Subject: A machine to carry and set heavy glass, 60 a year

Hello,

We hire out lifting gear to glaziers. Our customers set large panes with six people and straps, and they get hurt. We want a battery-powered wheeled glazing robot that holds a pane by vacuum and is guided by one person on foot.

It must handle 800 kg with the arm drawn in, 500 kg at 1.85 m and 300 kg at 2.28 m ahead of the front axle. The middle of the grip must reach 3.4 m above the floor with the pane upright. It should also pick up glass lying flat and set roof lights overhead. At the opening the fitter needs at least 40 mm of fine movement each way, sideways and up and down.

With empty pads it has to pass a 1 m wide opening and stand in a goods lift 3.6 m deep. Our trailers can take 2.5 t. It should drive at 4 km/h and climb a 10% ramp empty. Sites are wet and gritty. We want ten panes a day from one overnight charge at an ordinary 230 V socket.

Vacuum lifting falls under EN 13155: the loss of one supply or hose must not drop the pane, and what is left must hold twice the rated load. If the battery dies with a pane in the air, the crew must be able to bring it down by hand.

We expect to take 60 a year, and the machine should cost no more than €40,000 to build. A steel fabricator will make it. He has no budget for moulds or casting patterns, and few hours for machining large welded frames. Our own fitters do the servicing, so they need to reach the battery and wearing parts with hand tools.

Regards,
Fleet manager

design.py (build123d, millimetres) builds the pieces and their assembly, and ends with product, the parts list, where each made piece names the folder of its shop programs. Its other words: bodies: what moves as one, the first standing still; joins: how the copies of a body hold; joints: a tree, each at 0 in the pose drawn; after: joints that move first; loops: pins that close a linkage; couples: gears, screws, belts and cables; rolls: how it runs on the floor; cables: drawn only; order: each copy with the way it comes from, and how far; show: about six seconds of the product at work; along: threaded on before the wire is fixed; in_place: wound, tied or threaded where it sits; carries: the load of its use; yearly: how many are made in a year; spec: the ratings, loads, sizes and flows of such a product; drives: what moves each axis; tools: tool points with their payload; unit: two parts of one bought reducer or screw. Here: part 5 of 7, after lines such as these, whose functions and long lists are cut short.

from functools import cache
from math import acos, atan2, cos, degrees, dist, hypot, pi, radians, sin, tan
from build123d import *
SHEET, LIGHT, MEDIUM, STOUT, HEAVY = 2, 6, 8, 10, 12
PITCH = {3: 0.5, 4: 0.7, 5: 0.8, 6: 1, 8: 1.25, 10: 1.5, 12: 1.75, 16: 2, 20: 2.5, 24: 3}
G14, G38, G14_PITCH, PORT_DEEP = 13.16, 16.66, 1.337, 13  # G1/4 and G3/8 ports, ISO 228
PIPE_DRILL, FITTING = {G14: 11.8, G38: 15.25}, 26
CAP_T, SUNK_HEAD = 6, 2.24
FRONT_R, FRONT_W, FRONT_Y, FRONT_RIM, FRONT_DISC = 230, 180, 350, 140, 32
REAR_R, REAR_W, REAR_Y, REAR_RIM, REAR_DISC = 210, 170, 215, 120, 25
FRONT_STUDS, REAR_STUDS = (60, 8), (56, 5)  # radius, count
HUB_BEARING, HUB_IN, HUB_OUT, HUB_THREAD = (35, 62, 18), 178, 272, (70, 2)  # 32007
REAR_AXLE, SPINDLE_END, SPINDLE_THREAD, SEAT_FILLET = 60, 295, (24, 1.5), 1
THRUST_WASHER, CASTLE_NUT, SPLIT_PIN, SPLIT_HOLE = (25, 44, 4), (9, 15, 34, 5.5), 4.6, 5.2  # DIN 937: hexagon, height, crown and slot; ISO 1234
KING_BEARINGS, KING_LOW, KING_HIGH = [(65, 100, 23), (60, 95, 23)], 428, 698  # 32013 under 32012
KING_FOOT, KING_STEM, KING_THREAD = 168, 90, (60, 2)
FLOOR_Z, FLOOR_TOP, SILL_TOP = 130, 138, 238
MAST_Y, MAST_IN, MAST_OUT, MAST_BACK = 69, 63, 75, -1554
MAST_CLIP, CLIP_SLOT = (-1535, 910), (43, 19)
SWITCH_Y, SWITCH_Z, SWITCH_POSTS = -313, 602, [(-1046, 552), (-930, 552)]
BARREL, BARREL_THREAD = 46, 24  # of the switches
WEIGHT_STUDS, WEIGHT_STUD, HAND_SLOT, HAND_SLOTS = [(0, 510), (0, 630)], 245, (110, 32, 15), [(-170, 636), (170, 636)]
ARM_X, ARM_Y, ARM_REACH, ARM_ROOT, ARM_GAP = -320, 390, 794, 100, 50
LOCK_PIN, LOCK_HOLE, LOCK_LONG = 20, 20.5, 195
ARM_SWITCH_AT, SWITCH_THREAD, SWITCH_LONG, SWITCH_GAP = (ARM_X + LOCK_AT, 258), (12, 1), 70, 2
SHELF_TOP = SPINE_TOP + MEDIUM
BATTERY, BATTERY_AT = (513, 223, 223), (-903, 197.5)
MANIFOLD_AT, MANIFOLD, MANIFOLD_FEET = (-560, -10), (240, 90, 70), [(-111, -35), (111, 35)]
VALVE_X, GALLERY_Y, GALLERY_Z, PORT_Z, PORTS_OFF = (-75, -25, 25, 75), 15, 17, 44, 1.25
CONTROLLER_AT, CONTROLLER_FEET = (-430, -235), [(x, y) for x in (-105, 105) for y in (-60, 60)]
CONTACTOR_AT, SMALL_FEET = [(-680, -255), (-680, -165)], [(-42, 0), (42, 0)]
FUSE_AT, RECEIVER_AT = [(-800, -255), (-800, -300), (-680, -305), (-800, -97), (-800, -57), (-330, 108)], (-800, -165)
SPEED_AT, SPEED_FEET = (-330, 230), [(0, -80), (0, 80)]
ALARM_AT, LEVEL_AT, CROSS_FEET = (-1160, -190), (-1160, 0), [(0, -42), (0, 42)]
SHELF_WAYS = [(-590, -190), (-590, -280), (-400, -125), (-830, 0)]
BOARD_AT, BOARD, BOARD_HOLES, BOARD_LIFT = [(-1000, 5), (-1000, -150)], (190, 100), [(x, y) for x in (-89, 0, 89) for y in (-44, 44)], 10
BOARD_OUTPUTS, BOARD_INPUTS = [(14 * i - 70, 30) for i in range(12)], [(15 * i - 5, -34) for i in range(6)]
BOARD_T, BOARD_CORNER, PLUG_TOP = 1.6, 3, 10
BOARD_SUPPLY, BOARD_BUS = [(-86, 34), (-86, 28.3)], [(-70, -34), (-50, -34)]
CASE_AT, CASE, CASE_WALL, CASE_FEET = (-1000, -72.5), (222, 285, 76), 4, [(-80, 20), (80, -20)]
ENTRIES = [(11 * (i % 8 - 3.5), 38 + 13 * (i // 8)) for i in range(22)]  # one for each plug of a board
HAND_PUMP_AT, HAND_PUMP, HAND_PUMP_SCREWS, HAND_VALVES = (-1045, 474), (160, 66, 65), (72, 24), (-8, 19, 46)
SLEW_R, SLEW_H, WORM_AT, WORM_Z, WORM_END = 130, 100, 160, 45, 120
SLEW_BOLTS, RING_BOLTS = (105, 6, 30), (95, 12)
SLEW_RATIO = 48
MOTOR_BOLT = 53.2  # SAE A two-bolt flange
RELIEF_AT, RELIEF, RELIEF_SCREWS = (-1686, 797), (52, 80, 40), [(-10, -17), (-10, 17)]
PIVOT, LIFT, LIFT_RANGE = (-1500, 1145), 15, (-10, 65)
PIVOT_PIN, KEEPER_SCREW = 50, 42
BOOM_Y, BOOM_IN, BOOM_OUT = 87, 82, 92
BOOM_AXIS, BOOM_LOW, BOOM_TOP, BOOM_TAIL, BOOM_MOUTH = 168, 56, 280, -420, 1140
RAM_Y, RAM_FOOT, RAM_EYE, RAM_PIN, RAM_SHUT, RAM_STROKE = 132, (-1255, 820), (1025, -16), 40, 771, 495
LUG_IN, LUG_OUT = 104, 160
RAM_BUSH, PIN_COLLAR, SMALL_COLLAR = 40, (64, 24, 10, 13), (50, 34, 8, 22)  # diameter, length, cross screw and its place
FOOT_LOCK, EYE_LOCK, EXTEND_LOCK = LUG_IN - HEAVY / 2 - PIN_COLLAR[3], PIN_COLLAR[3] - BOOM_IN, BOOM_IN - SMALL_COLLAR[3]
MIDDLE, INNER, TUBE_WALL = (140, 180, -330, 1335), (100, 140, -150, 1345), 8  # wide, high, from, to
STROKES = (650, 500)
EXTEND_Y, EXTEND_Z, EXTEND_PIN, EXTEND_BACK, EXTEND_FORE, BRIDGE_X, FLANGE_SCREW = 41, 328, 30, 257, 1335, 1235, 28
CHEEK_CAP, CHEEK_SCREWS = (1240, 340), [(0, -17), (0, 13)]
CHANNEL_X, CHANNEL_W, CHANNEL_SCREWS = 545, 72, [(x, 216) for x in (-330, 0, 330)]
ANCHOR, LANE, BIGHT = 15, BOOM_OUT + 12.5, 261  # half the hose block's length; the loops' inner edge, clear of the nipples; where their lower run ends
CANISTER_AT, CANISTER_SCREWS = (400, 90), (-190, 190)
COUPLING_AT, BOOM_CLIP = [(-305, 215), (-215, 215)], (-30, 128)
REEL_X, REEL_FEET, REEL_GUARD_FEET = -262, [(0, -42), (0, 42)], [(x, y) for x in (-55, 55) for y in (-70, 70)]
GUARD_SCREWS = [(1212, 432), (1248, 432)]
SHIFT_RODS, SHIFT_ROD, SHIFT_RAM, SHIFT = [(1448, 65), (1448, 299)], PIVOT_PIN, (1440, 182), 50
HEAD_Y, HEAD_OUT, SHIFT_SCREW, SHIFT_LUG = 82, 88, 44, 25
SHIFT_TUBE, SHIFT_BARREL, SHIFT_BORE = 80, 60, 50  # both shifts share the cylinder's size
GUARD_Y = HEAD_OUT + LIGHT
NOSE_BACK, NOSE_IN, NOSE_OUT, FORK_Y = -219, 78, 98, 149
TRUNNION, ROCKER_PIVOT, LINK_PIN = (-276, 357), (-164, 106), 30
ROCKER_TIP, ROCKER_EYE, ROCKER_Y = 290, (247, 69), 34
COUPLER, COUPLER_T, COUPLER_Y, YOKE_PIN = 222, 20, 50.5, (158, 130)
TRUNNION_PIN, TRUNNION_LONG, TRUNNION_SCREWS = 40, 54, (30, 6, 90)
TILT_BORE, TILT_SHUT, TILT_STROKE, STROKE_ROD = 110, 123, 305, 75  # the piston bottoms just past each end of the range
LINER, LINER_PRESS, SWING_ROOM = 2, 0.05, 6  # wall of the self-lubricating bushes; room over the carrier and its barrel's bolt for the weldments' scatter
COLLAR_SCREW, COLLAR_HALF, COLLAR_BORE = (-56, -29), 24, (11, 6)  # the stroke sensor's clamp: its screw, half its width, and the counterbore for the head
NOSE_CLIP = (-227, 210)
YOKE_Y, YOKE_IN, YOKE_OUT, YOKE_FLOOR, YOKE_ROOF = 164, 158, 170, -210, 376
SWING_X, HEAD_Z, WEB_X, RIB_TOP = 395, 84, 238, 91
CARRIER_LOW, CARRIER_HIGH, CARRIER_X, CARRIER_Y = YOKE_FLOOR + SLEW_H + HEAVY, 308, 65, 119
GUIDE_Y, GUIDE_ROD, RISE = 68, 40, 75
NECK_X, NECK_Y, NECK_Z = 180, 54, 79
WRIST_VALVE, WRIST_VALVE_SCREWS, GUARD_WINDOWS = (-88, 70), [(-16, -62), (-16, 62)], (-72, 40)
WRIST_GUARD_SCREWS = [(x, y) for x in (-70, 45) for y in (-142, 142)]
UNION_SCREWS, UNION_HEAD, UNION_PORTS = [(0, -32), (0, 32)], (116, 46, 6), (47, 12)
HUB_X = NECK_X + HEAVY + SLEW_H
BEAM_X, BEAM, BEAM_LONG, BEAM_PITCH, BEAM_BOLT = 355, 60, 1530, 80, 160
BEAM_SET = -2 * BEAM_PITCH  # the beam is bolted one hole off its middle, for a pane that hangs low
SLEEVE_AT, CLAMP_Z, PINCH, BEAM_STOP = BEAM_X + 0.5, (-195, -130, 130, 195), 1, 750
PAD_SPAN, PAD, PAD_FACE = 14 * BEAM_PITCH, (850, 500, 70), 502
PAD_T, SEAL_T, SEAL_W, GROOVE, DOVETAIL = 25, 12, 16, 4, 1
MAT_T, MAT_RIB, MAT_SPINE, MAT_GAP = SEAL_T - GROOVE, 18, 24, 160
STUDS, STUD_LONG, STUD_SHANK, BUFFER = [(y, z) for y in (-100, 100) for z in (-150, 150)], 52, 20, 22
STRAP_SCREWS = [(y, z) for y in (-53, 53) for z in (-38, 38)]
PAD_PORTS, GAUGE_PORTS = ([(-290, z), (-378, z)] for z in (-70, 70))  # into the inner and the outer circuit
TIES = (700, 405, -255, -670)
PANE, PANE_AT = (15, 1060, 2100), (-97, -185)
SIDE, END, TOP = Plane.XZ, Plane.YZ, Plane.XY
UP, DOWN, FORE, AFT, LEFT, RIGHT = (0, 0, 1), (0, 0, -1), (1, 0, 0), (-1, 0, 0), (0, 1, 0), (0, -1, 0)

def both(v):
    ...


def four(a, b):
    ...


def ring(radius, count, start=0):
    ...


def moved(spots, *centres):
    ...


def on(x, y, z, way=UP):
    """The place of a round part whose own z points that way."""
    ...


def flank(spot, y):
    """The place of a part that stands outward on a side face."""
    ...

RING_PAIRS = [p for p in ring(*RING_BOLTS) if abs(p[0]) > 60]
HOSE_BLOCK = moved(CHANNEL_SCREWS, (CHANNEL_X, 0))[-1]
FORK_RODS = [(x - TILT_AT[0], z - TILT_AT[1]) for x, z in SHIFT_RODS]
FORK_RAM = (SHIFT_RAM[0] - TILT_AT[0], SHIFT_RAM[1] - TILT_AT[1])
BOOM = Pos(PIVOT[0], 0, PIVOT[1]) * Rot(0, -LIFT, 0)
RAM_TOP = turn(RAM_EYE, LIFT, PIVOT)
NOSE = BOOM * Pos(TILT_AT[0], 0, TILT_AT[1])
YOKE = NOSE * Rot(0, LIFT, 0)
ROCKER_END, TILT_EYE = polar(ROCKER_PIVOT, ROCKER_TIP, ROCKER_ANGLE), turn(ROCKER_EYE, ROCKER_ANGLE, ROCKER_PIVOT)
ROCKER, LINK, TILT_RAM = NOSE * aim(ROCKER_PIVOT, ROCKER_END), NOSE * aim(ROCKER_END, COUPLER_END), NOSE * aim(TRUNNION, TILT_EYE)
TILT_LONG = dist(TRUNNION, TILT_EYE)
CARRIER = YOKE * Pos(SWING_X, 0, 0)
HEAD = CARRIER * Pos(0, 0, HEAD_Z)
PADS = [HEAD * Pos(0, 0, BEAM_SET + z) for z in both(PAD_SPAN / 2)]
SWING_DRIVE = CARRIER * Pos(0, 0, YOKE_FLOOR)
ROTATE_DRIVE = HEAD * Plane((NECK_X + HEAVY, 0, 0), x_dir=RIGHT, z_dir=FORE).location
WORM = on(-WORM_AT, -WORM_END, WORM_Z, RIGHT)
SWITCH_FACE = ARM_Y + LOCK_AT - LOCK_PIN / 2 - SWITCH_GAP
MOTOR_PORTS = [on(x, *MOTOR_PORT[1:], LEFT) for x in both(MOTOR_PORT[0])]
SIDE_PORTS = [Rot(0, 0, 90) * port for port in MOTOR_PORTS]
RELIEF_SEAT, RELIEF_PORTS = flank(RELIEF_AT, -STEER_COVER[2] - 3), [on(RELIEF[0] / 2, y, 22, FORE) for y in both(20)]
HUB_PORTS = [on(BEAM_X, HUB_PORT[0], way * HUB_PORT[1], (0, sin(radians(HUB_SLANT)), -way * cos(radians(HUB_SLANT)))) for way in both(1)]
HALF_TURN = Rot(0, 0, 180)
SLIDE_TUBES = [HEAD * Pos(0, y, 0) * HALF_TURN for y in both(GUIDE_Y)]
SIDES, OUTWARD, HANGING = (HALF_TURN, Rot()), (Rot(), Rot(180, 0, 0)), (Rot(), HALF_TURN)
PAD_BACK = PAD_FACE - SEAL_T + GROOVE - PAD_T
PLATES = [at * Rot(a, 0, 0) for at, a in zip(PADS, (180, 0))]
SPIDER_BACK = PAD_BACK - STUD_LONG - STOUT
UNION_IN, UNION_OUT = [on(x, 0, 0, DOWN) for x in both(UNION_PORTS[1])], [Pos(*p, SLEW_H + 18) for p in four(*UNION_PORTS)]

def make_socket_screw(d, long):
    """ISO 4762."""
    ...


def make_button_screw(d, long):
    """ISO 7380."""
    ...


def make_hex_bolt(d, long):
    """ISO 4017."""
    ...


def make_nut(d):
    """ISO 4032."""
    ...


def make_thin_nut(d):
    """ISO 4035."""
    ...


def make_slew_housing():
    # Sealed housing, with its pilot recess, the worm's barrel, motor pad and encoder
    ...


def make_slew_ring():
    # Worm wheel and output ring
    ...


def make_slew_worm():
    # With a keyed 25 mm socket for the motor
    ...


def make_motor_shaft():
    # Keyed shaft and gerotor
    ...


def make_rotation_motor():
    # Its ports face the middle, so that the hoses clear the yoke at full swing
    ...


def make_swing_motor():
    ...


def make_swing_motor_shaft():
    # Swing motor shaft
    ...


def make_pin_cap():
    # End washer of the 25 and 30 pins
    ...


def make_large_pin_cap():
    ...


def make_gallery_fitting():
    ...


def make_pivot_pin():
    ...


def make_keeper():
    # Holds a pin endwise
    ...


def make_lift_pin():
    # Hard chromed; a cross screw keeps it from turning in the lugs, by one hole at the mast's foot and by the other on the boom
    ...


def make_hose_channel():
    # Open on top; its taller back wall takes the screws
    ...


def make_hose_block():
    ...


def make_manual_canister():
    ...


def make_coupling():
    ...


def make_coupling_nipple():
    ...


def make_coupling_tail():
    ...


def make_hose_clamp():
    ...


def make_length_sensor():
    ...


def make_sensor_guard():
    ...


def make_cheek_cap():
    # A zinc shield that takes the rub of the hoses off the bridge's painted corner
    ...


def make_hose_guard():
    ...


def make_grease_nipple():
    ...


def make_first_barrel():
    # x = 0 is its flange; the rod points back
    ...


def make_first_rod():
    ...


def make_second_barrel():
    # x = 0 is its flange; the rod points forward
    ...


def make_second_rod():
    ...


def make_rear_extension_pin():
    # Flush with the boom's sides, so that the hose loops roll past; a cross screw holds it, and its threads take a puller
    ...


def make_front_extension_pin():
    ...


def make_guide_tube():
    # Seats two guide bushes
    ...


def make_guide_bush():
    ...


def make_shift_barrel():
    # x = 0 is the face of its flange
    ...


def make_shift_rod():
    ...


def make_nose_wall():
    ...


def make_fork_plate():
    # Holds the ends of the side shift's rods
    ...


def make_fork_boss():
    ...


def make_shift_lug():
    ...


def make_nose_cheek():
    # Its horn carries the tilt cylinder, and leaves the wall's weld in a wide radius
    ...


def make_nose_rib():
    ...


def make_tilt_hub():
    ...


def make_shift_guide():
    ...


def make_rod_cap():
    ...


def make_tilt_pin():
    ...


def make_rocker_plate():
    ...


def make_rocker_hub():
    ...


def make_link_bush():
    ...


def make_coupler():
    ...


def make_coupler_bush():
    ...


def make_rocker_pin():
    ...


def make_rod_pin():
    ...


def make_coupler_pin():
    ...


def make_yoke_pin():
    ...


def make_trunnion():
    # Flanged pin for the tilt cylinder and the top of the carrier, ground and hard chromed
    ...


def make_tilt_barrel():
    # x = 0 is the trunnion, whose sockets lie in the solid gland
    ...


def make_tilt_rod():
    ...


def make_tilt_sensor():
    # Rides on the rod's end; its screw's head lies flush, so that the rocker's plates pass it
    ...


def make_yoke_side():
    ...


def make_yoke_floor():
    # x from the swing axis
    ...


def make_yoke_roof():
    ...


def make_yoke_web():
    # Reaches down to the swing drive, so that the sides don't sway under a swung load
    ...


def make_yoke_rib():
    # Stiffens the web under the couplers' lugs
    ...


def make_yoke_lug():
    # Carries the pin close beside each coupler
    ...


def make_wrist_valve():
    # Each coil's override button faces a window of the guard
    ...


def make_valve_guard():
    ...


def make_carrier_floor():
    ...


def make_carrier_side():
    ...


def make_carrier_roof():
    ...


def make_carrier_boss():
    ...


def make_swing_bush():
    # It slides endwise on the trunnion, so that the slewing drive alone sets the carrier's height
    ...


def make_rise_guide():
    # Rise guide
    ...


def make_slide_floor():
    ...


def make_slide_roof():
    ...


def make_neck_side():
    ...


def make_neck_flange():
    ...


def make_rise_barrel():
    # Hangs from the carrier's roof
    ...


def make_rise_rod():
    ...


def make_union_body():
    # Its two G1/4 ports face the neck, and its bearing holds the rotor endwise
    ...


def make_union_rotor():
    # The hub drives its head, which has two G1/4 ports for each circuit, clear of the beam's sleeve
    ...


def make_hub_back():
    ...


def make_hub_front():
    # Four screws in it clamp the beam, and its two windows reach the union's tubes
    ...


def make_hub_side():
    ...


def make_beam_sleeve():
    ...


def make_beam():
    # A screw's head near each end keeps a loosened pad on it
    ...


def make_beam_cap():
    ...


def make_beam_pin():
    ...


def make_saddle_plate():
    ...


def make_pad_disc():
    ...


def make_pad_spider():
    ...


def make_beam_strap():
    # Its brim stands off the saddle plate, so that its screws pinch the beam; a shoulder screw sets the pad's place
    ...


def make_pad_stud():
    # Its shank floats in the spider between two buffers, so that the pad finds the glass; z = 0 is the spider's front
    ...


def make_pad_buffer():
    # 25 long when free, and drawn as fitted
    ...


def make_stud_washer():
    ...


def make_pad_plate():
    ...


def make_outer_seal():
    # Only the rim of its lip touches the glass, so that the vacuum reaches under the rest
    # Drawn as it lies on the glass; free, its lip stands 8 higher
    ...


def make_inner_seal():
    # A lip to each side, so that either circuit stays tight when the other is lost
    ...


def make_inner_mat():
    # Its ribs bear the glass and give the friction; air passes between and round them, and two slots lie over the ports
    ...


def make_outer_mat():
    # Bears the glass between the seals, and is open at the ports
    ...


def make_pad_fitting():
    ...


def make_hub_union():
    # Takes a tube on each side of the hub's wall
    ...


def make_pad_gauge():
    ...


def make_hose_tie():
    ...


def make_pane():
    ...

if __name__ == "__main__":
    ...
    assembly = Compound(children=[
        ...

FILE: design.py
        BOOM * Pos(BRIDGE_X, -EXTEND_Y, EXTEND_Z) * make_first_barrel(),  # First barrel-1
        BOOM * Pos(EXTEND_BACK, -EXTEND_Y, EXTEND_Z) * make_first_rod(),  # First rod-1
        BOOM * Pos(BRIDGE_X, EXTEND_Y, EXTEND_Z) * make_second_barrel(),  # Second barrel-1
        BOOM * Pos(EXTEND_FORE, EXTEND_Y, EXTEND_Z) * make_second_rod(),  # Second rod-1
        *[BOOM * on(BRIDGE_X + HEAVY, *p, FORE) * make_socket_screw(8, 25) for p in moved(four(FLANGE_SCREW, FLANGE_SCREW), *[(y, EXTEND_Z) for y in both(EXTEND_Y)])],  # Flange screw
        BOOM * on(EXTEND_BACK, 0, EXTEND_Z, LEFT) * make_rear_extension_pin(),  # Rear extension pin-1
        BOOM * on(EXTEND_BACK, EXTEND_LOCK, EXTEND_Z + SMALL_COLLAR[0] / 2) * make_socket_screw(8, 30),  # Small cross screw-1
        BOOM * on(EXTEND_FORE, 0, EXTEND_Z, LEFT) * make_front_extension_pin(),  # Front extension pin-1
        *[BOOM * flank((EXTEND_FORE, EXTEND_Z), y) * make_pin_cap() for y in both(GUARD_Y)],  # Pin cap
        *[BOOM * flank((EXTEND_FORE, EXTEND_Z), y) * Pos(0, 0, CAP_T) * make_socket_screw(10, 20) for y in both(GUARD_Y)],  # Cap screw
        *[BOOM * Pos(CHEEK_CAP[0], y, CHEEK_CAP[1]) * make_cheek_cap() for y in both(MIDDLE[0] / 2 + 2 * STOUT + LIGHT / 2)],  # Cheek cap
        *[BOOM * flank(p, y) * make_button_screw(6, 12) for y in both(MIDDLE[0] / 2 + 2 * STOUT + LIGHT) for p in moved(CHEEK_SCREWS, CHEEK_CAP)],  # Cheek screw
        BOOM * make_hose_guard(),  # Hose guard-1
        *[BOOM * flank(p, y) * make_button_screw(6, 10) for y in both(GUARD_Y + SHEET) for p in GUARD_SCREWS],  # Cover screw
        BOOM * Pos(SHIFT_RAM[0], HEAD_OUT, SHIFT_RAM[1]) * Rot(0, 0, -90) * make_shift_barrel(),  # Shift barrel-1
        BOOM * Pos(SHIFT_RAM[0], -FORK_Y - HEAVY / 2, SHIFT_RAM[1]) * Rot(0, 0, -90) * make_shift_rod(),  # Shift rod-1
        *[BOOM * flank((SHIFT_RAM[0], SHIFT_RAM[1] + z), HEAD_OUT + HEAVY) * make_socket_screw(10, 25) for z in both(SHIFT_SCREW)],  # Shift screw
        *[BOOM * Pos(CHANNEL_X, 0, 0) * side * Pos(0, -BOOM_OUT, 0) * make_hose_channel() for side in SIDES],  # Hose channel
        *[BOOM * flank(p, y) * make_button_screw(6, 10) for y in both(BOOM_OUT + SHEET) for p in moved(CHANNEL_SCREWS[:2], (CHANNEL_X, 0))],  # Cover screw
        *[BOOM * flank(HOSE_BLOCK, y) * side * make_hose_block() for y, side in zip(both(BOOM_OUT + SHEET), HANGING)],  # Hose block
        *[BOOM * flank(HOSE_BLOCK, y) * make_socket_screw(6, 12) for y in both(BOOM_OUT + SHEET + 4)],  # Unit screw
        BOOM * flank(CANISTER_AT, -BOOM_OUT) * make_manual_canister(),  # Manual canister-1
        *[BOOM * flank(p, -BOOM_OUT) * make_coupling() for p in COUPLING_AT],  # Coupling
        *[BOOM * flank(p, -BOOM_OUT) * make_coupling_nipple() for p in COUPLING_AT],  # Coupling nipple
        *[BOOM * flank(p, -BOOM_OUT) * make_coupling_tail() for p in COUPLING_AT],  # Coupling tail
        *[BOOM * flank(BOOM_CLIP, y) * side * make_hose_clamp() for y, side in zip(both(BOOM_OUT), HANGING)],  # Hose clamp
        *[BOOM * flank(BOOM_CLIP, y) * make_socket_screw(6, 12) for y in both(BOOM_OUT + 4)],  # Unit screw
        *[BOOM * flank(p, -BOOM_OUT - 4) * make_socket_screw(6, 12) for p in [*moved([(x, 0) for x in CANISTER_SCREWS], CANISTER_AT), *COUPLING_AT]],  # Unit screw
        BOOM * Pos(REEL_X, 0, BOOM_TOP) * make_length_sensor(),  # Length sensor-1
        *[BOOM * Pos(REEL_X + x, y, BOOM_TOP + 4) * make_socket_screw(6, 12) for x, y in REEL_FEET],  # Unit screw
        BOOM * Pos(REEL_X, 0, BOOM_TOP) * make_sensor_guard(),  # Sensor guard-1
        *[BOOM * Pos(REEL_X + x, y, BOOM_TOP + SHEET) * make_button_screw(6, 10) for x, y in REEL_GUARD_FEET],  # Cover screw
        BOOM * on(0, 0, 0, LEFT) * make_pivot_pin(),  # Pivot pin-1
        *[BOOM * flank((0, 0), y) * make_keeper() for y in both(BOOM_OUT + HEAVY + LIGHT / 2)],  # Keeper
        *[BOOM * flank((0, 0), y) * make_socket_screw(12, 25) for y in both(BOOM_OUT + HEAVY + LIGHT)],  # Large cap screw
        *[BOOM * flank((x, 0), y) * make_socket_screw(8, 16) for x, y in four(KEEPER_SCREW, BOOM_OUT + HEAVY + LIGHT)],  # Keeper screw
        BOOM * on(RAM_EYE[0], 0, RAM_EYE[1], LEFT) * make_lift_pin(),  # Lift pin-2
        BOOM * on(RAM_EYE[0], EYE_LOCK, RAM_EYE[1] - PIN_COLLAR[0] / 2, DOWN) * make_socket_screw(10, 35),  # Cross screw-2
        *[flank(p, y) * make_large_pin_cap() for p in (RAM_FOOT, RAM_TOP) for y in both(LUG_OUT + HEAVY / 2)],  # Large pin cap
        *[flank(p, y) * Pos(0, 0, CAP_T) * make_socket_screw(12, 25) for p in (RAM_FOOT, RAM_TOP) for y in both(LUG_OUT + HEAVY / 2)],  # Large cap screw
        NOSE * Pos(NOSE_BACK, 0, 0) * make_nose_wall(),  # Nose wall-1
        *[NOSE * Pos(0, y, 0) * make_nose_cheek() for y in both((NOSE_IN + NOSE_OUT) / 2)],  # Nose cheek
        NOSE * on(0, 0, 0, LEFT) * make_tilt_hub(),  # Tilt hub-1
        *[NOSE * Pos(NOSE_BACK + HEAVY / 2, 0, z) * side * Pos(0, NOSE_OUT, 0) * make_nose_rib() for side in (Rot(), Rot(180, 0, 0)) for z in (-88, 150)],  # Nose rib
        *[NOSE * Pos(0, y, 0) * make_fork_plate() for y in both(FORK_Y)],  # Fork plate
        *[NOSE * Pos(x, y, z) * make_fork_boss() for y in both(FORK_Y + HEAVY / 2 + LIGHT / 2) for x, z in FORK_RODS],  # Fork boss
        NOSE * Pos(FORK_RAM[0], -FORK_Y - (HEAVY + SHIFT_LUG) / 2, FORK_RAM[1]) * make_shift_lug(),  # Shift lug-1
        *[NOSE * flank((0, 0), y) * make_guide_bush() for y in both(YOKE_IN - 4.5)],  # Guide bush
        NOSE * on(35, 0, 0, FORE) * make_grease_nipple(),  # Grease nipple-10
        *[NOSE * flank(NOSE_CLIP, y) * side * make_hose_clamp() for y, side in zip(both(NOSE_OUT), HANGING)],  # Hose clamp
        *[NOSE * flank(NOSE_CLIP, y) * make_socket_screw(6, 12) for y in both(NOSE_OUT + 4)],  # Unit screw
        ROCKER * on(0, 0, 0, LEFT) * make_rocker_hub(),  # Rocker hub-1
        *[ROCKER * Pos(0, y, 0) * make_rocker_plate() for y in both(ROCKER_Y)],  # Rocker plate
        *[ROCKER * flank((0, 0), y) * make_link_bush() for y in both(NOSE_IN - 4.5)],  # Link bush
        ROCKER * on(29, 0, 0, FORE) * make_grease_nipple(),  # Grease nipple-11
        ROCKER * on(0, 0, 0, LEFT) * make_rocker_pin(),  # Rocker pin-1
        *[ROCKER * flank((0, 0), y) * make_pin_cap() for y in both(NOSE_OUT)],  # Pin cap
        *[ROCKER * flank((0, 0), y) * Pos(0, 0, CAP_T) * make_socket_screw(10, 20) for y in both(NOSE_OUT)],  # Cap screw
        TILT_RAM * make_tilt_barrel(),  # Tilt barrel-1
        TILT_RAM * Pos(TILT_LONG, 0, 0) * make_tilt_rod(),  # Tilt rod-1
        TILT_RAM * Pos(TILT_LONG, 0, 0) * make_tilt_sensor(),  # Tilt sensor-1
        TILT_RAM * Pos(TILT_LONG, 0, 0) * flank(COLLAR_SCREW, COLLAR_BORE[1] - COLLAR_HALF) * make_socket_screw(6, 40),  # Collar screw-1
        *[NOSE * Pos(TRUNNION[0], 0, TRUNNION[1]) * Rot(a, 0, 0) * Pos(0, 0, NOSE_OUT) * Rot(0, 0, 90 - a) * make_trunnion() for a in (90, -90)],  # Trunnion
        *[NOSE * flank(p, y) * make_button_screw(8, 20) for y in both(NOSE_OUT + 8) for p in moved(ring(*TRUNNION_SCREWS), TRUNNION)],  # Trunnion screw
        NOSE * on(TILT_EYE[0], 0, TILT_EYE[1], LEFT) * make_rod_pin(),  # Rod pin-1
        *[NOSE * flank(TILT_EYE, y) * make_pin_cap() for y in both(ROCKER_Y + HEAVY / 2)],  # Pin cap
        *[NOSE * flank(TILT_EYE, y) * Pos(0, 0, CAP_T) * make_socket_screw(10, 20) for y in both(ROCKER_Y + HEAVY / 2)],  # Cap screw
        LINK * on(0, -COUPLER_Y - COUPLER_T / 2, 0, LEFT) * make_coupler(),  # Coupler-1
        *[LINK * on(x, -COUPLER_Y - COUPLER_T / 2, 0, LEFT) * make_coupler_bush() for x in (0, COUPLER)],  # Coupler bush

        LINK * on(0, COUPLER_Y - COUPLER_T / 2, 0, LEFT) * make_coupler(),  # Coupler-2
        *[LINK * on(x, COUPLER_Y - COUPLER_T / 2, 0, LEFT) * make_coupler_bush() for x in (0, COUPLER)],  # Coupler bush
        LINK * on(0, 0, 0, LEFT) * make_coupler_pin(),  # Coupler pin-1
        *[LINK * flank((0, 0), y) * make_pin_cap() for y in both(COUPLER_Y + COUPLER_T / 2 + 0.5)],  # Pin cap
        *[LINK * flank((0, 0), y) * Pos(0, 0, CAP_T) * make_socket_screw(10, 20) for y in both(COUPLER_Y + COUPLER_T / 2 + 0.5)],  # Cap screw
        *[BOOM * on(x, 0, z, LEFT) * make_shift_guide() for x, z in SHIFT_RODS],  # Shift guide
        *[BOOM * flank(p, y) * make_rod_cap() for p in SHIFT_RODS for y in both(FORK_Y + HEAVY / 2 + LIGHT)],  # Rod cap
        *[BOOM * flank(p, y) * Pos(0, 0, CAP_T) * make_socket_screw(12, 25) for p in SHIFT_RODS for y in both(FORK_Y + HEAVY / 2 + LIGHT)],  # Large cap screw
        BOOM * flank(SHIFT_RAM, -FORK_Y - HEAVY / 2 - SHIFT_LUG) * make_socket_screw(12, 45),  # Lug screw-1
        CARRIER * Pos(0, 0, YOKE_FLOOR - HEAVY / 2) * make_yoke_floor(),  # Yoke floor-1
        *[YOKE * Pos(0, y, 0) * make_yoke_side() for y in both(YOKE_Y)],  # Yoke side
        YOKE * Pos(WEB_X, 0, 0) * make_yoke_web(),  # Yoke web-1
        YOKE * Pos(0, 0, RIB_TOP - HEAVY / 2) * make_yoke_rib(),  # Yoke rib-1
        *[YOKE * Pos(0, y, 0) * make_yoke_lug() for y in both(COUPLER_Y + COUPLER_T / 2 + 1 + HEAVY / 2)],  # Yoke lug
        CARRIER * Pos(0, 0, YOKE_ROOF + HEAVY / 2) * make_yoke_roof(),  # Yoke roof-1
        CARRIER * Pos(0, 0, CARRIER_LOW - HEAVY / 2) * make_carrier_floor(),  # Carrier floor-1
        *[CARRIER * Pos(0, y, 0) * make_carrier_side() for y in both(CARRIER_Y)],  # Carrier side
        CARRIER * Pos(0, 0, CARRIER_HIGH + HEAVY / 2) * make_carrier_roof(),  # Carrier roof-1
        CARRIER * make_carrier_boss(),  # Carrier boss-1
        HEAD * Pos(0, 0, -NECK_Z) * make_slide_floor(),  # Slide floor-1
        *[HEAD * Pos(0, y, 0) * make_neck_side() for y in both(NECK_Y)],  # Neck side
        HEAD * Pos(0, 0, NECK_Z) * make_slide_roof(),  # Slide roof-1
        *[at * make_guide_tube() for at in SLIDE_TUBES],  # Guide tube
        HEAD * Pos(NECK_X + HEAVY / 2, 0, 0) * make_neck_flange(),  # Neck flange-1
        *[HEAD * on(0, y, z, UP if z > 0 else DOWN) * make_guide_bush() for y, z in four(GUIDE_Y, HEAD_OUT)],  # Guide bush
        *[at * on(35, 0, 0, FORE) * make_grease_nipple() for at in SLIDE_TUBES],  # Grease nipple
        CARRIER * Pos(0, 0, CARRIER_HIGH) * Rot(0, 90, 0) * make_rise_barrel(),  # Rise barrel-1
        HEAD * Pos(0, 0, HEAVY / 2 - NECK_Z) * Rot(0, 90, 0) * make_rise_rod(),  # Rise rod-1
        HEAD * on(0, 0, -NECK_Z - HEAVY / 2, DOWN) * make_socket_screw(12, 30),  # Rod screw-1
        CARRIER * Pos(0, 0, CARRIER_HIGH + HEAVY) * make_hex_bolt(12, 25),  # Barrel bolt-1
        CARRIER * Pos(0, 0, YOKE_ROOF - SWING_ROOM - LINER) * make_swing_bush(),  # Swing bush-1
        *[CARRIER * Pos(0, y, (CARRIER_HIGH + CARRIER_LOW + 1) / 2) * make_rise_guide() for y in both(GUIDE_Y)],  # Rise guide
        *[CARRIER * Pos(0, y, CARRIER_HIGH + HEAVY + LIGHT / 2) * make_keeper() for y in both(GUIDE_Y)],  # Keeper
        *[CARRIER * Pos(0, y, CARRIER_HIGH + HEAVY + LIGHT) * make_socket_screw(12, 25) for y in both(GUIDE_Y)],  # Large cap screw
        *[CARRIER * Pos(*p, CARRIER_HIGH + HEAVY + LIGHT) * make_socket_screw(8, 16) for p in four(KEEPER_SCREW, GUIDE_Y)],  # Keeper screw
        SWING_DRIVE * make_slew_housing(),  # Slew housing-2
        SWING_DRIVE * make_slew_ring(),  # Slew ring-2
        SWING_DRIVE * WORM * make_slew_worm(),  # Slew worm-2
        *[CARRIER * Pos(*p, CARRIER_LOW) * make_socket_screw(12, 30) for p in RING_PAIRS],  # Slew screw
        *[SWING_DRIVE * on(*p, -HEAVY, DOWN) * make_socket_screw(12, 30) for p in ring(*SLEW_BOLTS)],  # Slew screw
        CARRIER * Pos(0, 0, YOKE_ROOF + HEAVY) * make_trunnion(),  # Trunnion-3
        *[CARRIER * Pos(*p, YOKE_ROOF + HEAVY + 8) * make_button_screw(8, 20) for p in ring(*TRUNNION_SCREWS)],  # Trunnion screw
        SWING_DRIVE * WORM * make_swing_motor(),  # Swing motor-1
        SWING_DRIVE * WORM * make_swing_motor_shaft(),  # Swing motor shaft-1
        *[SWING_DRIVE * WORM * Pos(x, 0, 14) * make_socket_screw(12, 30) for x in both(MOTOR_BOLT)],  # Motor screw
        *[SWING_DRIVE * WORM * port * make_gallery_fitting() for port in SIDE_PORTS],  # Motor fitting
        SWING_DRIVE * on(0, 0, -HEAVY, DOWN) * make_wrist_valve(),  # Wrist valve-1
        *[SWING_DRIVE * on(*p, -HEAVY - 4, DOWN) * make_socket_screw(8, 12) for p in WRIST_VALVE_SCREWS],  # Foot screw
        SWING_DRIVE * on(0, 0, -HEAVY, DOWN) * make_valve_guard(),  # Valve guard-1
        *[SWING_DRIVE * on(*p, -HEAVY - 3, DOWN) * make_button_screw(6, 12) for p in WRIST_GUARD_SCREWS],  # Guard screw
        ROTATE_DRIVE * make_union_body(),  # Union body-1
        ROTATE_DRIVE * make_union_rotor(),  # Union rotor-1
        *[ROTATE_DRIVE * port * make_pad_fitting() for port in UNION_IN + UNION_OUT],  # Union fitting
        *[ROTATE_DRIVE * Pos(*p, 4) * make_socket_screw(5, 12) for p in UNION_SCREWS],  # Union screw
        ROTATE_DRIVE * make_slew_housing(),  # Slew housing-3
        ROTATE_DRIVE * make_slew_ring(),  # Slew ring-3
        ROTATE_DRIVE * WORM * make_slew_worm(),  # Slew worm-3
        *[ROTATE_DRIVE * on(*p, -HEAVY, DOWN) * make_socket_screw(12, 30) for p in ring(*SLEW_BOLTS)],  # Slew screw
        ROTATE_DRIVE * WORM * HALF_TURN * make_rotation_motor(),  # Rotation motor-1
        ROTATE_DRIVE * WORM * make_motor_shaft(),  # Motor shaft-2
        *[ROTATE_DRIVE * WORM * Pos(x, 0, 14) * make_socket_screw(12, 30) for x in both(MOTOR_BOLT)],  # Motor screw
        *[ROTATE_DRIVE * WORM * HALF_TURN * port * make_gallery_fitting() for port in SIDE_PORTS],  # Motor fitting
        YOKE * on(0, 0, 0, LEFT) * make_tilt_pin(),  # Tilt pin-1
        *[YOKE * flank((0, 0), y) * make_large_pin_cap() for y in both(YOKE_OUT)],  # Large pin cap
        *[YOKE * flank((0, 0), y) * Pos(0, 0, CAP_T) * make_socket_screw(12, 25) for y in both(YOKE_OUT)],  # Large cap screw
        YOKE * on(YOKE_PIN[0], 0, YOKE_PIN[1], LEFT) * make_yoke_pin(),  # Yoke pin-1
        *[YOKE * flank(YOKE_PIN, y) * make_pin_cap() for y in both(YOKE_OUT)],  # Pin cap
        *[YOKE * flank(YOKE_PIN, y) * Pos(0, 0, CAP_T) * make_socket_screw(10, 20) for y in both(YOKE_OUT)],  # Cap screw
        HEAD * Pos(SLEEVE_AT + 35 + MEDIUM / 2, 0, 0) * make_hub_front(),  # Hub front-1
        HEAD * Pos(SLEEVE_AT, 0, 0) * make_beam_sleeve(),  # Beam sleeve-1
        *[HEAD * Rot(a, 0, 0) * make_hub_side() for a in (0, 180)],  # Hub side
        HEAD * Pos(HUB_X + STOUT / 2, 0, 0) * make_hub_back(),  # Hub back-1
        *[HEAD * on(HUB_X + STOUT, *p, FORE) * make_socket_screw(12, 30) for p in RING_PAIRS],  # Slew screw
        *[HEAD * Rot(a, 0, 0) * port * make_hub_union() for a in (180, 0) for port in HUB_PORTS],  # Hub union
        HEAD * Pos(BEAM_X, 0, BEAM_SET) * make_beam(),  # Beam-1
        *[HEAD * on(SLEEVE_AT + 35 + MEDIUM, 0, z, FORE) * make_thin_nut(10) for z in CLAMP_Z],  # Clamp nut
        *[HEAD * on(BEAM_X + BEAM / 2 + 20, 0, z, FORE) * make_hex_bolt(10, 20) for z in CLAMP_Z],  # Clamp screw
        *[HEAD * flank((BEAM_X, BEAM_SET + z), BEAM / 2) * make_socket_screw(8, 12) for z in both(BEAM_STOP)],  # Beam stop
        *[HEAD * on(BEAM_X, 0, BEAM_SET + z, UP if z > 0 else DOWN) * make_beam_cap() for z in both(BEAM_LONG / 2)],  # Beam cap
        *[at * Pos(BEAM_X + BEAM / 2 + STOUT + HEAVY / 2, 0, 0) * make_pad_disc() for at in PADS],  # Pad disc
        *[at * Pos(BEAM_X + BEAM / 2 + STOUT / 2, 0, 0) * make_saddle_plate() for at in PADS],  # Saddle plate
        *[at * Pos(SPIDER_BACK + STOUT / 2, 0, 0) * make_pad_spider() for at in PADS],  # Pad spider
        *[at * on(x, *p, FORE) * make_pad_buffer() for at in PADS for x in (SPIDER_BACK + STOUT, SPIDER_BACK - BUFFER) for p in STUDS],  # Pad buffer
        *[at * on(SPIDER_BACK + STOUT, *p, FORE) * make_pad_stud() for at in PADS for p in STUDS],  # Pad stud
        *[at * on(SPIDER_BACK - BUFFER, *p, AFT) * make_stud_washer() for at in PADS for p in STUDS],  # Stud washer
        *[at * on(PAD_BACK, 0, 0, FORE) * make_pad_plate() for at in PLATES],  # Pad plate
        *[at * on(SPIDER_BACK - BUFFER - 2.5, *p, AFT) * make_socket_screw(10, 100) for at in PADS for p in STUDS],  # Stud screw
        *[at * on(PAD_FACE - SEAL_T, 0, 0, FORE) * make_outer_seal() for at in PLATES],  # Outer seal
        *[at * on(PAD_FACE - SEAL_T, 0, 0, FORE) * make_inner_seal() for at in PLATES],  # Inner seal
        *[at * on(PAD_FACE - MAT_T, 0, 0, FORE) * make_outer_mat() for at in PLATES],  # Outer mat
        *[at * on(PAD_FACE - MAT_T, 0, 0, FORE) * make_inner_mat() for at in PLATES],  # Inner mat
        *[at * on(PAD_BACK, *p, AFT) * make_pad_fitting() for at in PLATES for p in PAD_PORTS],  # Pad fitting
        *[at * on(PAD_BACK, *p, AFT) * make_pad_gauge() for at in PLATES for p in GAUGE_PORTS],  # Pad gauge
        *[at * Pos(BEAM_X + BEAM / 2 - PINCH, 0, 0) * HALF_TURN * make_beam_strap() for at in PADS],  # Beam strap
        *[at * on(BEAM_X + BEAM / 2 - PINCH - 4, *p, AFT) * make_socket_screw(10, 16) for at in PADS for p in STRAP_SCREWS],  # Strap screw
        *[HEAD * flank((BEAM_X, z), -BEAM / 2 - 5) * make_beam_pin() for z in both(BEAM_BOLT)],  # Beam pin
        *[HEAD * flank((BEAM_X, z), BEAM / 2 + 5.2) * make_nut(10) for z in both(BEAM_BOLT)],  # Beam nut
        *[at * flank((BEAM_X, 0), -BEAM / 2 - 5) * make_beam_pin() for at in PADS],  # Beam pin
        *[at * flank((BEAM_X, 0), BEAM / 2 + 5.2) * make_nut(10) for at in PADS],  # Beam nut
        *[HEAD * Pos(BEAM_X, 0, BEAM_SET + z) * make_hose_tie() for z in TIES],  # Hose tie
        HEAD * Pos(PAD_FACE, *PANE_AT) * make_pane(),  # Pane-1
    ])


S355, S235, DC01, C45, CRMO = "structural steel S355", "mild steel S235", "steel DC01", "steel C45", "alloy steel 42CrMo4"
BRONZE, NYLON, ALUMINIUM, STAINLESS, NITRILE = "phosphor bronze", "PA6", "aluminium 6061-T6", "stainless steel 304", "rubber NBR"
MAGENTA, BLACK, ZINC = "#cb2fcd paint", "black paint", "zinc steel"

TRANSAXLE = "transaxle gearbox 32:1 with differential, 24 V 4 kW AC motor, encoder and spring-applied brake"
FRONT_WHEEL, REAR_WHEEL = "foam-filled wheel 460 x 180 on a steel rim", "foam-filled wheel 420 x 170 on a steel rim"
SLEW = f"heavy slewing drive, sealed hourglass worm gearbox {SLEW_RATIO}:1, module 5, hardened wheel, with encoder, 6500 N m at the output"
ORBITAL, LARGE_ORBITAL = (f"orbital hydraulic motor {size} cm3, SAE A flange" for size in (80, 200))
HUB_RACE, LOWER_RACE, UPPER_RACE = (f"taper roller bearing {size} with sealing ring" for size in (32007, 32013, 32012))
LIFT_CYLINDER = f"hydraulic cylinder 80/50 x {RAM_STROKE}, 210 bar"
FIRST_CYLINDER, SECOND_CYLINDER = (f"hydraulic cylinder 50/32 x {stroke} with holding valve, 210 bar" for stroke in STROKES)
SHIFT_CYLINDER, RISE_CYLINDER = (f"hydraulic cylinder {SHIFT_BORE}/22 x {2 * half} with check valves, 210 bar" for half in (SHIFT, RISE))
TILT_CYLINDER = f"hydraulic trunnion cylinder {TILT_BORE}/36 x {TILT_STROKE}, self-lubricating bushes in its sockets and eye, double holding valve and stroke rod, 210 bar"
UNION = "rotary union, two vacuum passages, G1/4, with a four-port head"
COUPLING = "hydraulic quick coupling 3/8 in its clamp"
HINGE, LATCH = "stainless door hinge 50 with stop", "stainless over-centre latch"
SWIVEL_FOOT = "ball swivel foot 104 with M24 socket, 25 kN"
ALONG, ABOVE = (cos(radians(LIFT)), 0, sin(radians(LIFT))), (-sin(radians(LIFT)), 0, cos(radians(LIFT)))
BACK, BELOW = ([-v for v in way] for way in (ALONG, ABOVE))


def made(folder, material, finish, **more):
    return {"folder": folder, "material": material, "finish": finish, **more}


def bought(name, finish=None, grams=None, **more):
    return {"bought": name, **({"finish": finish, "grams": grams} if finish else {}), **more}


def fastener(name):
    return {"bought": name, "finish": ZINC}


def spot(frame, x=0, y=0, z=0):
    return list((frame * Pos(x, y, z)).position)


def heading(frame, way):
    return list((Vector(spot(frame, *way)) - frame.position).normalized())


def thread(male, d, pitch, z0, z1):
    return {"male": male, "d": d, "pitch": pitch, "from": [0, 0, z0], "to": [0, 0, z1]}


def threads(d, spots, z, deep, frame=Pos(), pitch=None):
    return [{"male": False, "d": d, "pitch": pitch or PITCH[d], "from": spot(frame, *p, z), "to": spot(frame, *p, z + deep)} for p in spots]


def port_threads(d, frames, deep):
    return [{"male": False, "d": d, "pitch": G14_PITCH, "from": spot(at), "to": spot(at, z=-deep)} for at in frames]


def fitting_ends(frame, ports):
    return [spot(frame * port, z=FITTING) for port in ports]


def barrel_thread(d):
    return [thread(True, d, 1.5, -BARREL_THREAD, 0)]


def each(piece, first, last):
    return [f"{piece}-{i}" for i in range(first, last + 1)]


def joined(how, copy, *others):
    return [[copy, other, how] for other in others]


def put(way, travel, *copies):
    return {"put": list(copies), "from": list(way), "travel": travel}


def guides(section):
    """The steps that fit a boom section with its shims, tail pucks and wear pads."""
    tail = [put(way, 20, *[f"{piece}-{8 * section + i}" for i in pair]) for piece in ("Puck shim", "Slide puck") for way, pair in ((BELOW, (1, 3)), (ABOVE, (2, 4)), (RIGHT, (5, 6)), (LEFT, (7, 8)))]
    return tail + [put(way, 10, f"{piece}-{2 * section + i}") for piece in ("Wear pad", "Pad shim") for way, i in ((BELOW, 1), (ABOVE, 2))]


def joint(name, kind, carrier, moves, frame, axis, span=None, **more):
    return {"name": name, "type": kind, "on": carrier, "moves": moves, "at": spot(frame), "axis": heading(frame, axis), **({"range": list(span)} if span else {}), **more}


def loop(a, b, frame):
    return {"between": [a, b], "at": spot(frame), "axis": LEFT}


def drive(name, fixed, moving, rated, peak, speed, **more):
    return {"joint": name, "by": [fixed, moving], "rated": rated, "peak": peak, "speed": speed, "brake": True, **more}


def via(body, frame, *points):
    return [(body, Vector(spot(frame, *p))) for p in points]


def hose(d, *legs, finish="black rubber"):
    """A hose or lead that flows through its points."""
    bodies, at = zip(*[point for leg in legs for point in leg])
    ways = [(at[min(i + 1, len(at) - 1)] - at[max(i - 1, 0)]).normalized() for i in range(len(at))]
    return {"d": d, "finish": finish, "through": [[body, list(p), list(way)] for body, p, way in zip(bodies, at, ways)]}


def lead(d, finish, *corners):
    """Straight runs on the chassis, with bends of three diameters' radius. From an entry of the boards' case it goes on to its plug."""
    at = [Vector(c) for c in (*TO_PLUG.get(tuple(corners[0]), ())[::-1], *corners, *TO_PLUG.get(tuple(corners[-1]), ()))]
    ways = [(b - a).normalized() for a, b in zip(at, at[1:])]
    through = [(at[0], ways[0])]
    for a, corner, b, into, onward in zip(at, at[1:], at[2:], ways, ways[1:]):
        back = min(3 * d * tan(radians(into.get_angle(onward)) / 2), 0.49 * (corner - a).length, 0.49 * (b - corner).length)
        through += [(corner - into * back, into), (corner + onward * back, onward)]
    return {"d": d, "finish": finish, "through": [["chassis", list(p), list(way)] for p, way in through + [(at[-1], ways[-1])]]}


def arch(d, finish, a, b, z, *between):
    """A lead that rises from a, runs at a height and comes down on b."""
    return lead(d, finish, a, *[(*p[:2], z) for p in (a, *between, b)], b)


def shelf(at, x=0, y=0, z=0):
    return (at[0] + x, at[1] + y, SHELF_TOP + z)


def entry(board, i, plug):
    """The point outside the case from which a plug's lead rises, and its way in from there."""
    (y, z), wall = ENTRIES[i], CASE[0] / 2
    return shelf(board, wall + 32 - 8 * (i // 8), y, z), (shelf(board, wall - 18, y, z), shelf(board, *plug, z), shelf(board, *plug, BOARD_LIFT + BOARD_T + PLUG_TOP))


def sockets(spots):
    return [[entry(at, PLUGS.index(p), p)[0] for p in spots] for at in BOARD_AT]


def spliced(first, onward):
    return first | {"through": first["through"] + onward["through"][1:]}


def panel_lead(d, finish, x, z, to, side=0):
    """From the back of a control in the switch panel."""
    start = (x + side, SWITCH_Y + BARREL, SWITCH_Z)
    return lead(d, finish, start, (x + side, start[1] + 7 * d, SWITCH_Z), (x + side, start[1] + 7 * d + 10, z), (*to[:2], z), to)


def mast_lead(d, finish, y, z, to, *corners):
    """From up in the mast, under its front web and forward to the shelf."""
    return lead(d, finish, *corners, (-1380, y, z), (-1180, y, z), (*to[:2], z), to)


def arm_lead(way, lane, plug, *corners):
    """From an outrigger's hinge, under its rib, up through the shelf and back to a board."""
    (x, _, z), up = corners[-1], (SHELF_WAYS[2][0] - lane, SHELF_WAYS[2][1] + 16 * way)
    across = [(x, 110, z), (-340, 110, z), (-340, 110, 300 + lane), (-340, -100, 300 + lane)] if way > 0 else [(x, lane - 193, z), (-352, lane - 193, z), (-352, lane - 193, 300)]
    return lead(4, GREY, *corners, *across, (*up, 340), (*up, 585 + lane), (*plug[:2], 585 + lane), plug)


def boom_feed(y, lane):
    """One of the two sleeves on the right: up the mast, round the pivot and along the channel."""
    low, clip = 14.5 * lane, -BOOM_OUT - CLIP_SLOT[1]
    return (
        via("chassis", WORLD, (SLEEVE_X, y, SLEEVE_Z), (-1200, y, SLEEVE_Z), (-1330, y, 690), (-1385, y, 810), (-1432, y / 3 - 6, 922 + low), (-1466, -69, 948 + low), (-1504, -92, 952 + low), (MAST_CLIP[0], -MAST_OUT - CLIP_SLOT[1], MAST_CLIP[1] + CLIP_SLOT[0] + low),
            (-1575, -97, 958 + low), (-1673, -112, 992 + low), (-1765 + 10 * lane, -114, 1042 + low), (-1803 + 16 * lane, -114, 1112))
        + via("outer boom", BOOM, (-275 + 16 * lane, -112, 107), (-210 + 10 * lane, clip, 150 - 0.8 * low), (-127, clip, 169 - low), (BOOM_CLIP[0], clip, BOOM_CLIP[1] + CLIP_SLOT[0] - low), (90, -122 + 0.6 * low, 172 - 0.8 * low), *[(x, low - LANE - 28.5, 169) for x in (200, 300, HOSE_BLOCK[0] - ANCHOR)])
    )


def rolling_loop(y):
    """From the block in a channel back, up and forward again; it rolls along as the boom extends, by half of both strokes: 575 of its lower run's 599."""
    return via("outer boom", BOOM, (HOSE_BLOCK[0] - ANCHOR, y, 198), (400, y, 198), *[(BIGHT + x, y, z) for x, z in ((0, 197), (-74, 226), (-114, 290), (-94, 360), (-24, 396), (84, 401))])


def pad_hose(pad, port, *points):
    """A vacuum tube along the beam to a port of the lower or upper pad."""
    y, z = PAD_PORTS[port]
    return hose(10, via("pad frame", HEAD, *points), via("pad frame", PLATES[pad], (PAD_BACK - 80, y + 22, z + 14), (PAD_BACK - 48, y, z), (PAD_BACK - FITTING, y, z)))


WORLD, RED, BLACK_LEAD, GREY, HOSE, TUBE = Pos(), "red rubber", "black rubber", "grey rubber", "black rubber", "blue plastic"
PLUGS = BOARD_BUS + BOARD_INPUTS + BOARD_OUTPUTS[::-1] + BOARD_SUPPLY
TO_PLUG = dict(entry(at, i, p) for at in BOARD_AT for i, p in enumerate(PLUGS))
OUTPUT, INPUT, BUS, SUPPLY = sockets(BOARD_OUTPUTS), sockets(BOARD_INPUTS), sockets(BOARD_BUS), sockets(BOARD_SUPPLY)
SPEED, ALARM = [shelf(SPEED_AT, -20, 32 * i - 48, 72) for i in range(4)], [shelf(ALARM_AT, x, y, 80) for x in both(16) for y in (-18, 0, 18)]
POLE = [(BATTERY_AT[0] + 224, y + u, FLOOR_TOP + BATTERY[2] + 9) for y in both(BATTERY_AT[1]) for u in both(70)]
STUD = [shelf(CONTROLLER_AT, 34 * i, 35, 78) for i in range(-2, 3)]
FUSE, CONTACT = ([[shelf(at, x, 0, z) for x in both(half)] for at in spots] for spots, half, z in ((FUSE_AT, 20, 48), (CONTACTOR_AT, 17, 110)))
COIL = [shelf(MANIFOLD_AT, x, y, MANIFOLD[2] + 72) for x in VALVE_X for y in both(66)]
PORT = [shelf(MANIFOLD_AT, x, y, PORT_Z) for x in VALVE_X for y in both(MANIFOLD[1] / 2 + FITTING)]
HAND_PORTS = [(HAND_PUMP_AT[0] + x, SWITCH_Y + HAND_PUMP[2] - 8, HAND_PUMP_AT[1] + HAND_PUMP[1] / 2) for x in (-70, -54, -38, -22, 14, 30, 46, 70)]
SLEEVE_X, SLEEVE_Z, LIFT_TEE, VALVE_BACK, STOP_BACK = -900, 660, (-1390, 45, 770), SWING_X + WRIST_VALVE[0], MAST_OUT + SHEET - BARREL
SWITCH_TAIL = SWITCH_FACE - SWITCH_LONG
EXTENSION_SLEEVE, OIL_SLEEVE, SIGNAL_SLEEVE = ((SLEEVE_X, y, SLEEVE_Z) for y in (-42, -12, 20))


def port_hose(i, z, *onward):
    x, y, low = PORT[i]
    out = y + (55 if i % 2 else -45)
    return lead(10, HOSE, PORT[i], (x, out, low), (x, out, z), *onward)


def hand_hose(i, z, *onward):
    return lead(8, HOSE, HAND_PORTS[i], (*HAND_PORTS[i][:2], z), *onward)


def into(sleeve):
    return (sleeve[0] + 70, *sleeve[1:]), sleeve


HANDS = ("right", "left")
ARM_OUT = {"right lock pin": LOCK_LONG, "right outrigger": 90}

product = {
    "name": "Wheeled glazing robot",
    "yearly": 60,
    "pieces": {
        "Steering deck": made("steering_deck", S355, MAGENTA),
        "Kingpin tube": made("kingpin_tube", S355, MAGENTA),
        "Mast cheek": made("mast_cheek", S355, MAGENTA),
        "Tail plate": made("tail_plate", S355, MAGENTA),
        "Mast apron": made("mast_apron", S235, MAGENTA),
        "Tail floor": made("tail_floor", S355, MAGENTA),
        "Mast hub": made("mast_hub", S355, MAGENTA),
        "Mast back": made("mast_back", S355, MAGENTA),
        "Mast front": made("mast_front", S355, MAGENTA),
        "Floor": made("floor", S355, MAGENTA),
        "Battery rail": made("battery_rail", S355, MAGENTA),
        "Front bulkhead": made("front_bulkhead", S355, MAGENTA),
        "Rear sill": made("rear_sill", S355, MAGENTA),
        "Front sill": made("front_sill", S355, MAGENTA),
        "Gate lug": made("gate_lug", S355, MAGENTA),
        "Sill end": made("sill_end", S355, MAGENTA),
        "Axle cheek": made("axle_cheek", S355, MAGENTA),
        "Bumper": made("bumper", S355, MAGENTA),
        "Tow lug": made("tow_lug", S355, MAGENTA),
        "Rear wall": made("rear_wall", S355, MAGENTA),
        "Side frame": made("side_frame", S355, MAGENTA),
        "Foot front": made("foot_front", S355, MAGENTA),
        "Foot back": made("foot_back", S355, MAGENTA),
        "Inner lug": made("inner_lug", S355, MAGENTA),
        "Outer lug": made("outer_lug", S355, MAGENTA),
        "Pin collar": made("pin_collar", S355, MAGENTA),
        "Foot lid": made("foot_lid", S355, MAGENTA),
        "Hinge back": made("hinge_back", S355, MAGENTA, threads=threads(SWITCH_THREAD[0], [(ARM_SWITCH_AT[0] - ARM_X, ARM_SWITCH_AT[1])], -MEDIUM / 2, MEDIUM, SIDE.location, SWITCH_THREAD[1])),
        "Hinge plate": made("hinge_plate", S355, MAGENTA),
        "Hinge rib": made("hinge_rib", S355, MAGENTA),
        "Hinge web": made("hinge_web", S355, MAGENTA),
        "Pivot bush": made("pivot_bush", BRONZE, "bronze"),
        "Grease nipple": bought("grease nipple DIN 71412 M6", "zinc steel", 4, threads=[thread(True, 6, 1, -5.5, 0)]),
        "Front edging": bought("edge trim frame 64 x 94", "black rubber", 20, material="rubber"),
        "Back edging": bought("edge trim frame 74 x 64", "black rubber", 20, material="rubber"),
        "Bulkhead edging": bought("edge trim frame 384 x 74", "black rubber", 70, material="rubber"),
        "Cheek edging": bought("edge trim frame 65 x 87", "black rubber", 25, material="rubber"),
        "Arm switch": bought("inductive proximity switch M12 x 1 x 70, flush, 4 mm, 24 V PNP, IP67", "brass", 25, threads=[thread(True, *SWITCH_THREAD, -SWITCH_LONG, 0)]),
        "Switch nut": bought("switch lock nut M12 x 1", "brass", 4, threads=[thread(False, *SWITCH_THREAD, 0, 4)]),
        "Transaxle case": bought(TRANSAXLE, "black paint", 34000),
        "Traction motor": bought(TRANSAXLE, "aluminium", 22000),
        "Traction rotor": bought(TRANSAXLE, "steel", 7000),
        "Half shaft": bought(TRANSAXLE, "zinc steel", 8000, threads=threads(12, ring(*FRONT_STUDS), FRONT_DISC, -14)),
        "Axle shim": made("axle_shim", STAINLESS, "stainless steel"),
        "Axle bolt": fastener("ISO4017 M12x30"),
        "Front rim": bought(FRONT_WHEEL, "silver paint", 6000),
        "Front tyre": bought(FRONT_WHEEL, "black rubber", 11000, material="rubber"),
        "Front wheel bolt": fastener("ISO4017 M12x20"),
        "Kingpin cone": bought(LOWER_RACE, "steel", 420),
        "Kingpin cup": bought(LOWER_RACE, "steel", 210),
        "Setting cone": bought(UPPER_RACE, "steel", 400),
        "Setting cup": bought(UPPER_RACE, "steel", 200),
        "Kingpin": made("kingpin", S355, MAGENTA, threads=[thread(True, *KING_THREAD, KING_HIGH - 2, KING_HIGH + 14)]),
        "Rear axle": made("rear_axle", S355, MAGENTA, threads=[thread(True, *SPINDLE_THREAD, way * (HUB_OUT + 1.5), way * SPINDLE_END) for way in both(1)]),
        "Kingpin nut": bought("self-locking shaft nut KMK 12, M60 x 2", "steel", 170, threads=[thread(False, *KING_THREAD, 0, 11)]),
        "Kingpin screw": fastener("ISO4762 M8x35"),
        "Slew housing": bought(SLEW, "black paint", 20000, threads=threads(12, ring(*SLEW_BOLTS), 0, 22) + threads(12, [(x, 0) for x in both(MOTOR_BOLT)], 0, -16, WORM)),
        "Slew ring": bought(SLEW, "steel", 15000, threads=threads(12, ring(*RING_BOLTS), SLEW_H, -22)),
        "Slew worm": bought(SLEW, "steel", 4500),
        "Slew screw": fastener("ISO4762 M12x30"),
        "Orbital motor": bought(ORBITAL, "black paint", 5200, threads=port_threads(G38, MOTOR_PORTS, 12)),
        "Motor shaft": bought(ORBITAL, "steel", 600),
        "Motor screw": fastener("ISO4762 M12x30"),
        "Motor fitting": bought("hose fitting G3/8 with sealing ring", "zinc steel", 45, threads=[thread(True, G38, G14_PITCH, -10, 0)]),
        "Steering cap": made("steering_cap", S355, ZINC),
        "Steering bolt": fastener("ISO10642 M12x40"),

        "Rear hub": made("rear_hub", S355, ZINC, threads=[thread(True, *HUB_THREAD, HUB_OUT - REAR_Y, HUB_OUT - REAR_Y + 10)]),
        "Hub cone": bought(HUB_RACE, "steel", 150),
        "Hub cup": bought(HUB_RACE, "steel", 80),
        "Thrust washer": bought("hardened washer 25 x 44 x 4", "steel", 32),
        "Axle nut": bought("thin castle nut DIN 937 M24 x 1.5", "zinc steel", 65, threads=[thread(False, *SPINDLE_THREAD, 0, CASTLE_NUT[0])]),
        "Split pin": bought("split pin ISO 1234 5 x 40", "zinc steel", 6, set=True),
        "Pin cap": made("pin_cap", C45, ZINC),
        "Cap screw": fastener("ISO4762 M10x20"),
        "Hub cap": bought("screw-on grease cap M70 x 2", "chrome", 110, threads=[thread(False, *HUB_THREAD, 0, 8)]),
        "Rear rim": bought(REAR_WHEEL, "silver paint", 4500),
        "Rear tyre": bought(REAR_WHEEL, "black rubber", 9000, material="rubber"),
        "Rear wheel bolt": fastener("ISO4017 M12x20"),
        "Weight rod": bought("ROD M20x656"),
        "Side weight": made("side_weight", S235, ZINC),
        "Trim weight": made("trim_weight", S235, ZINC),
        "Weight grip": bought("recessed grip 128 x 40", "black plastic", 30, material="plastic"),
        "Weight washer": bought("large washer ISO 7093 M20", "zinc steel", 75),
        "Weight nut": fastener("ISO4032 M20"),
        "Rear weight": made("rear_weight", S235, ZINC),
        "Weight stud": bought(f"ROD M16x{WEIGHT_STUD}"),
        "Stud nut": fastener("ISO4032 M16"),
        "Steering cover": made("steering_cover", DC01, BLACK),
        "Steering back": made("steering_back", S235, BLACK),
        "Junction box": bought("CAN junction box with sockets for the cable remote", "black plastic", 250, material="plastic"),
        "Junction screw": fastener("ISO4762 M5x8"),
        "Relief valve": bought("cross-port relief valve G3/8, 150 bar", "black paint", 1100, threads=port_threads(G38, RELIEF_PORTS, 12) + threads(6, RELIEF_SCREWS, 0, 12)),
        "Relief fitting": bought("hose fitting G3/8 with sealing ring", "zinc steel", 45, threads=[thread(True, G38, G14_PITCH, -10, 0)]),
        "Relief screw": fastener("ISO7380 M6x12"),
        "Guard screw": fastener("ISO7380 M6x12"),
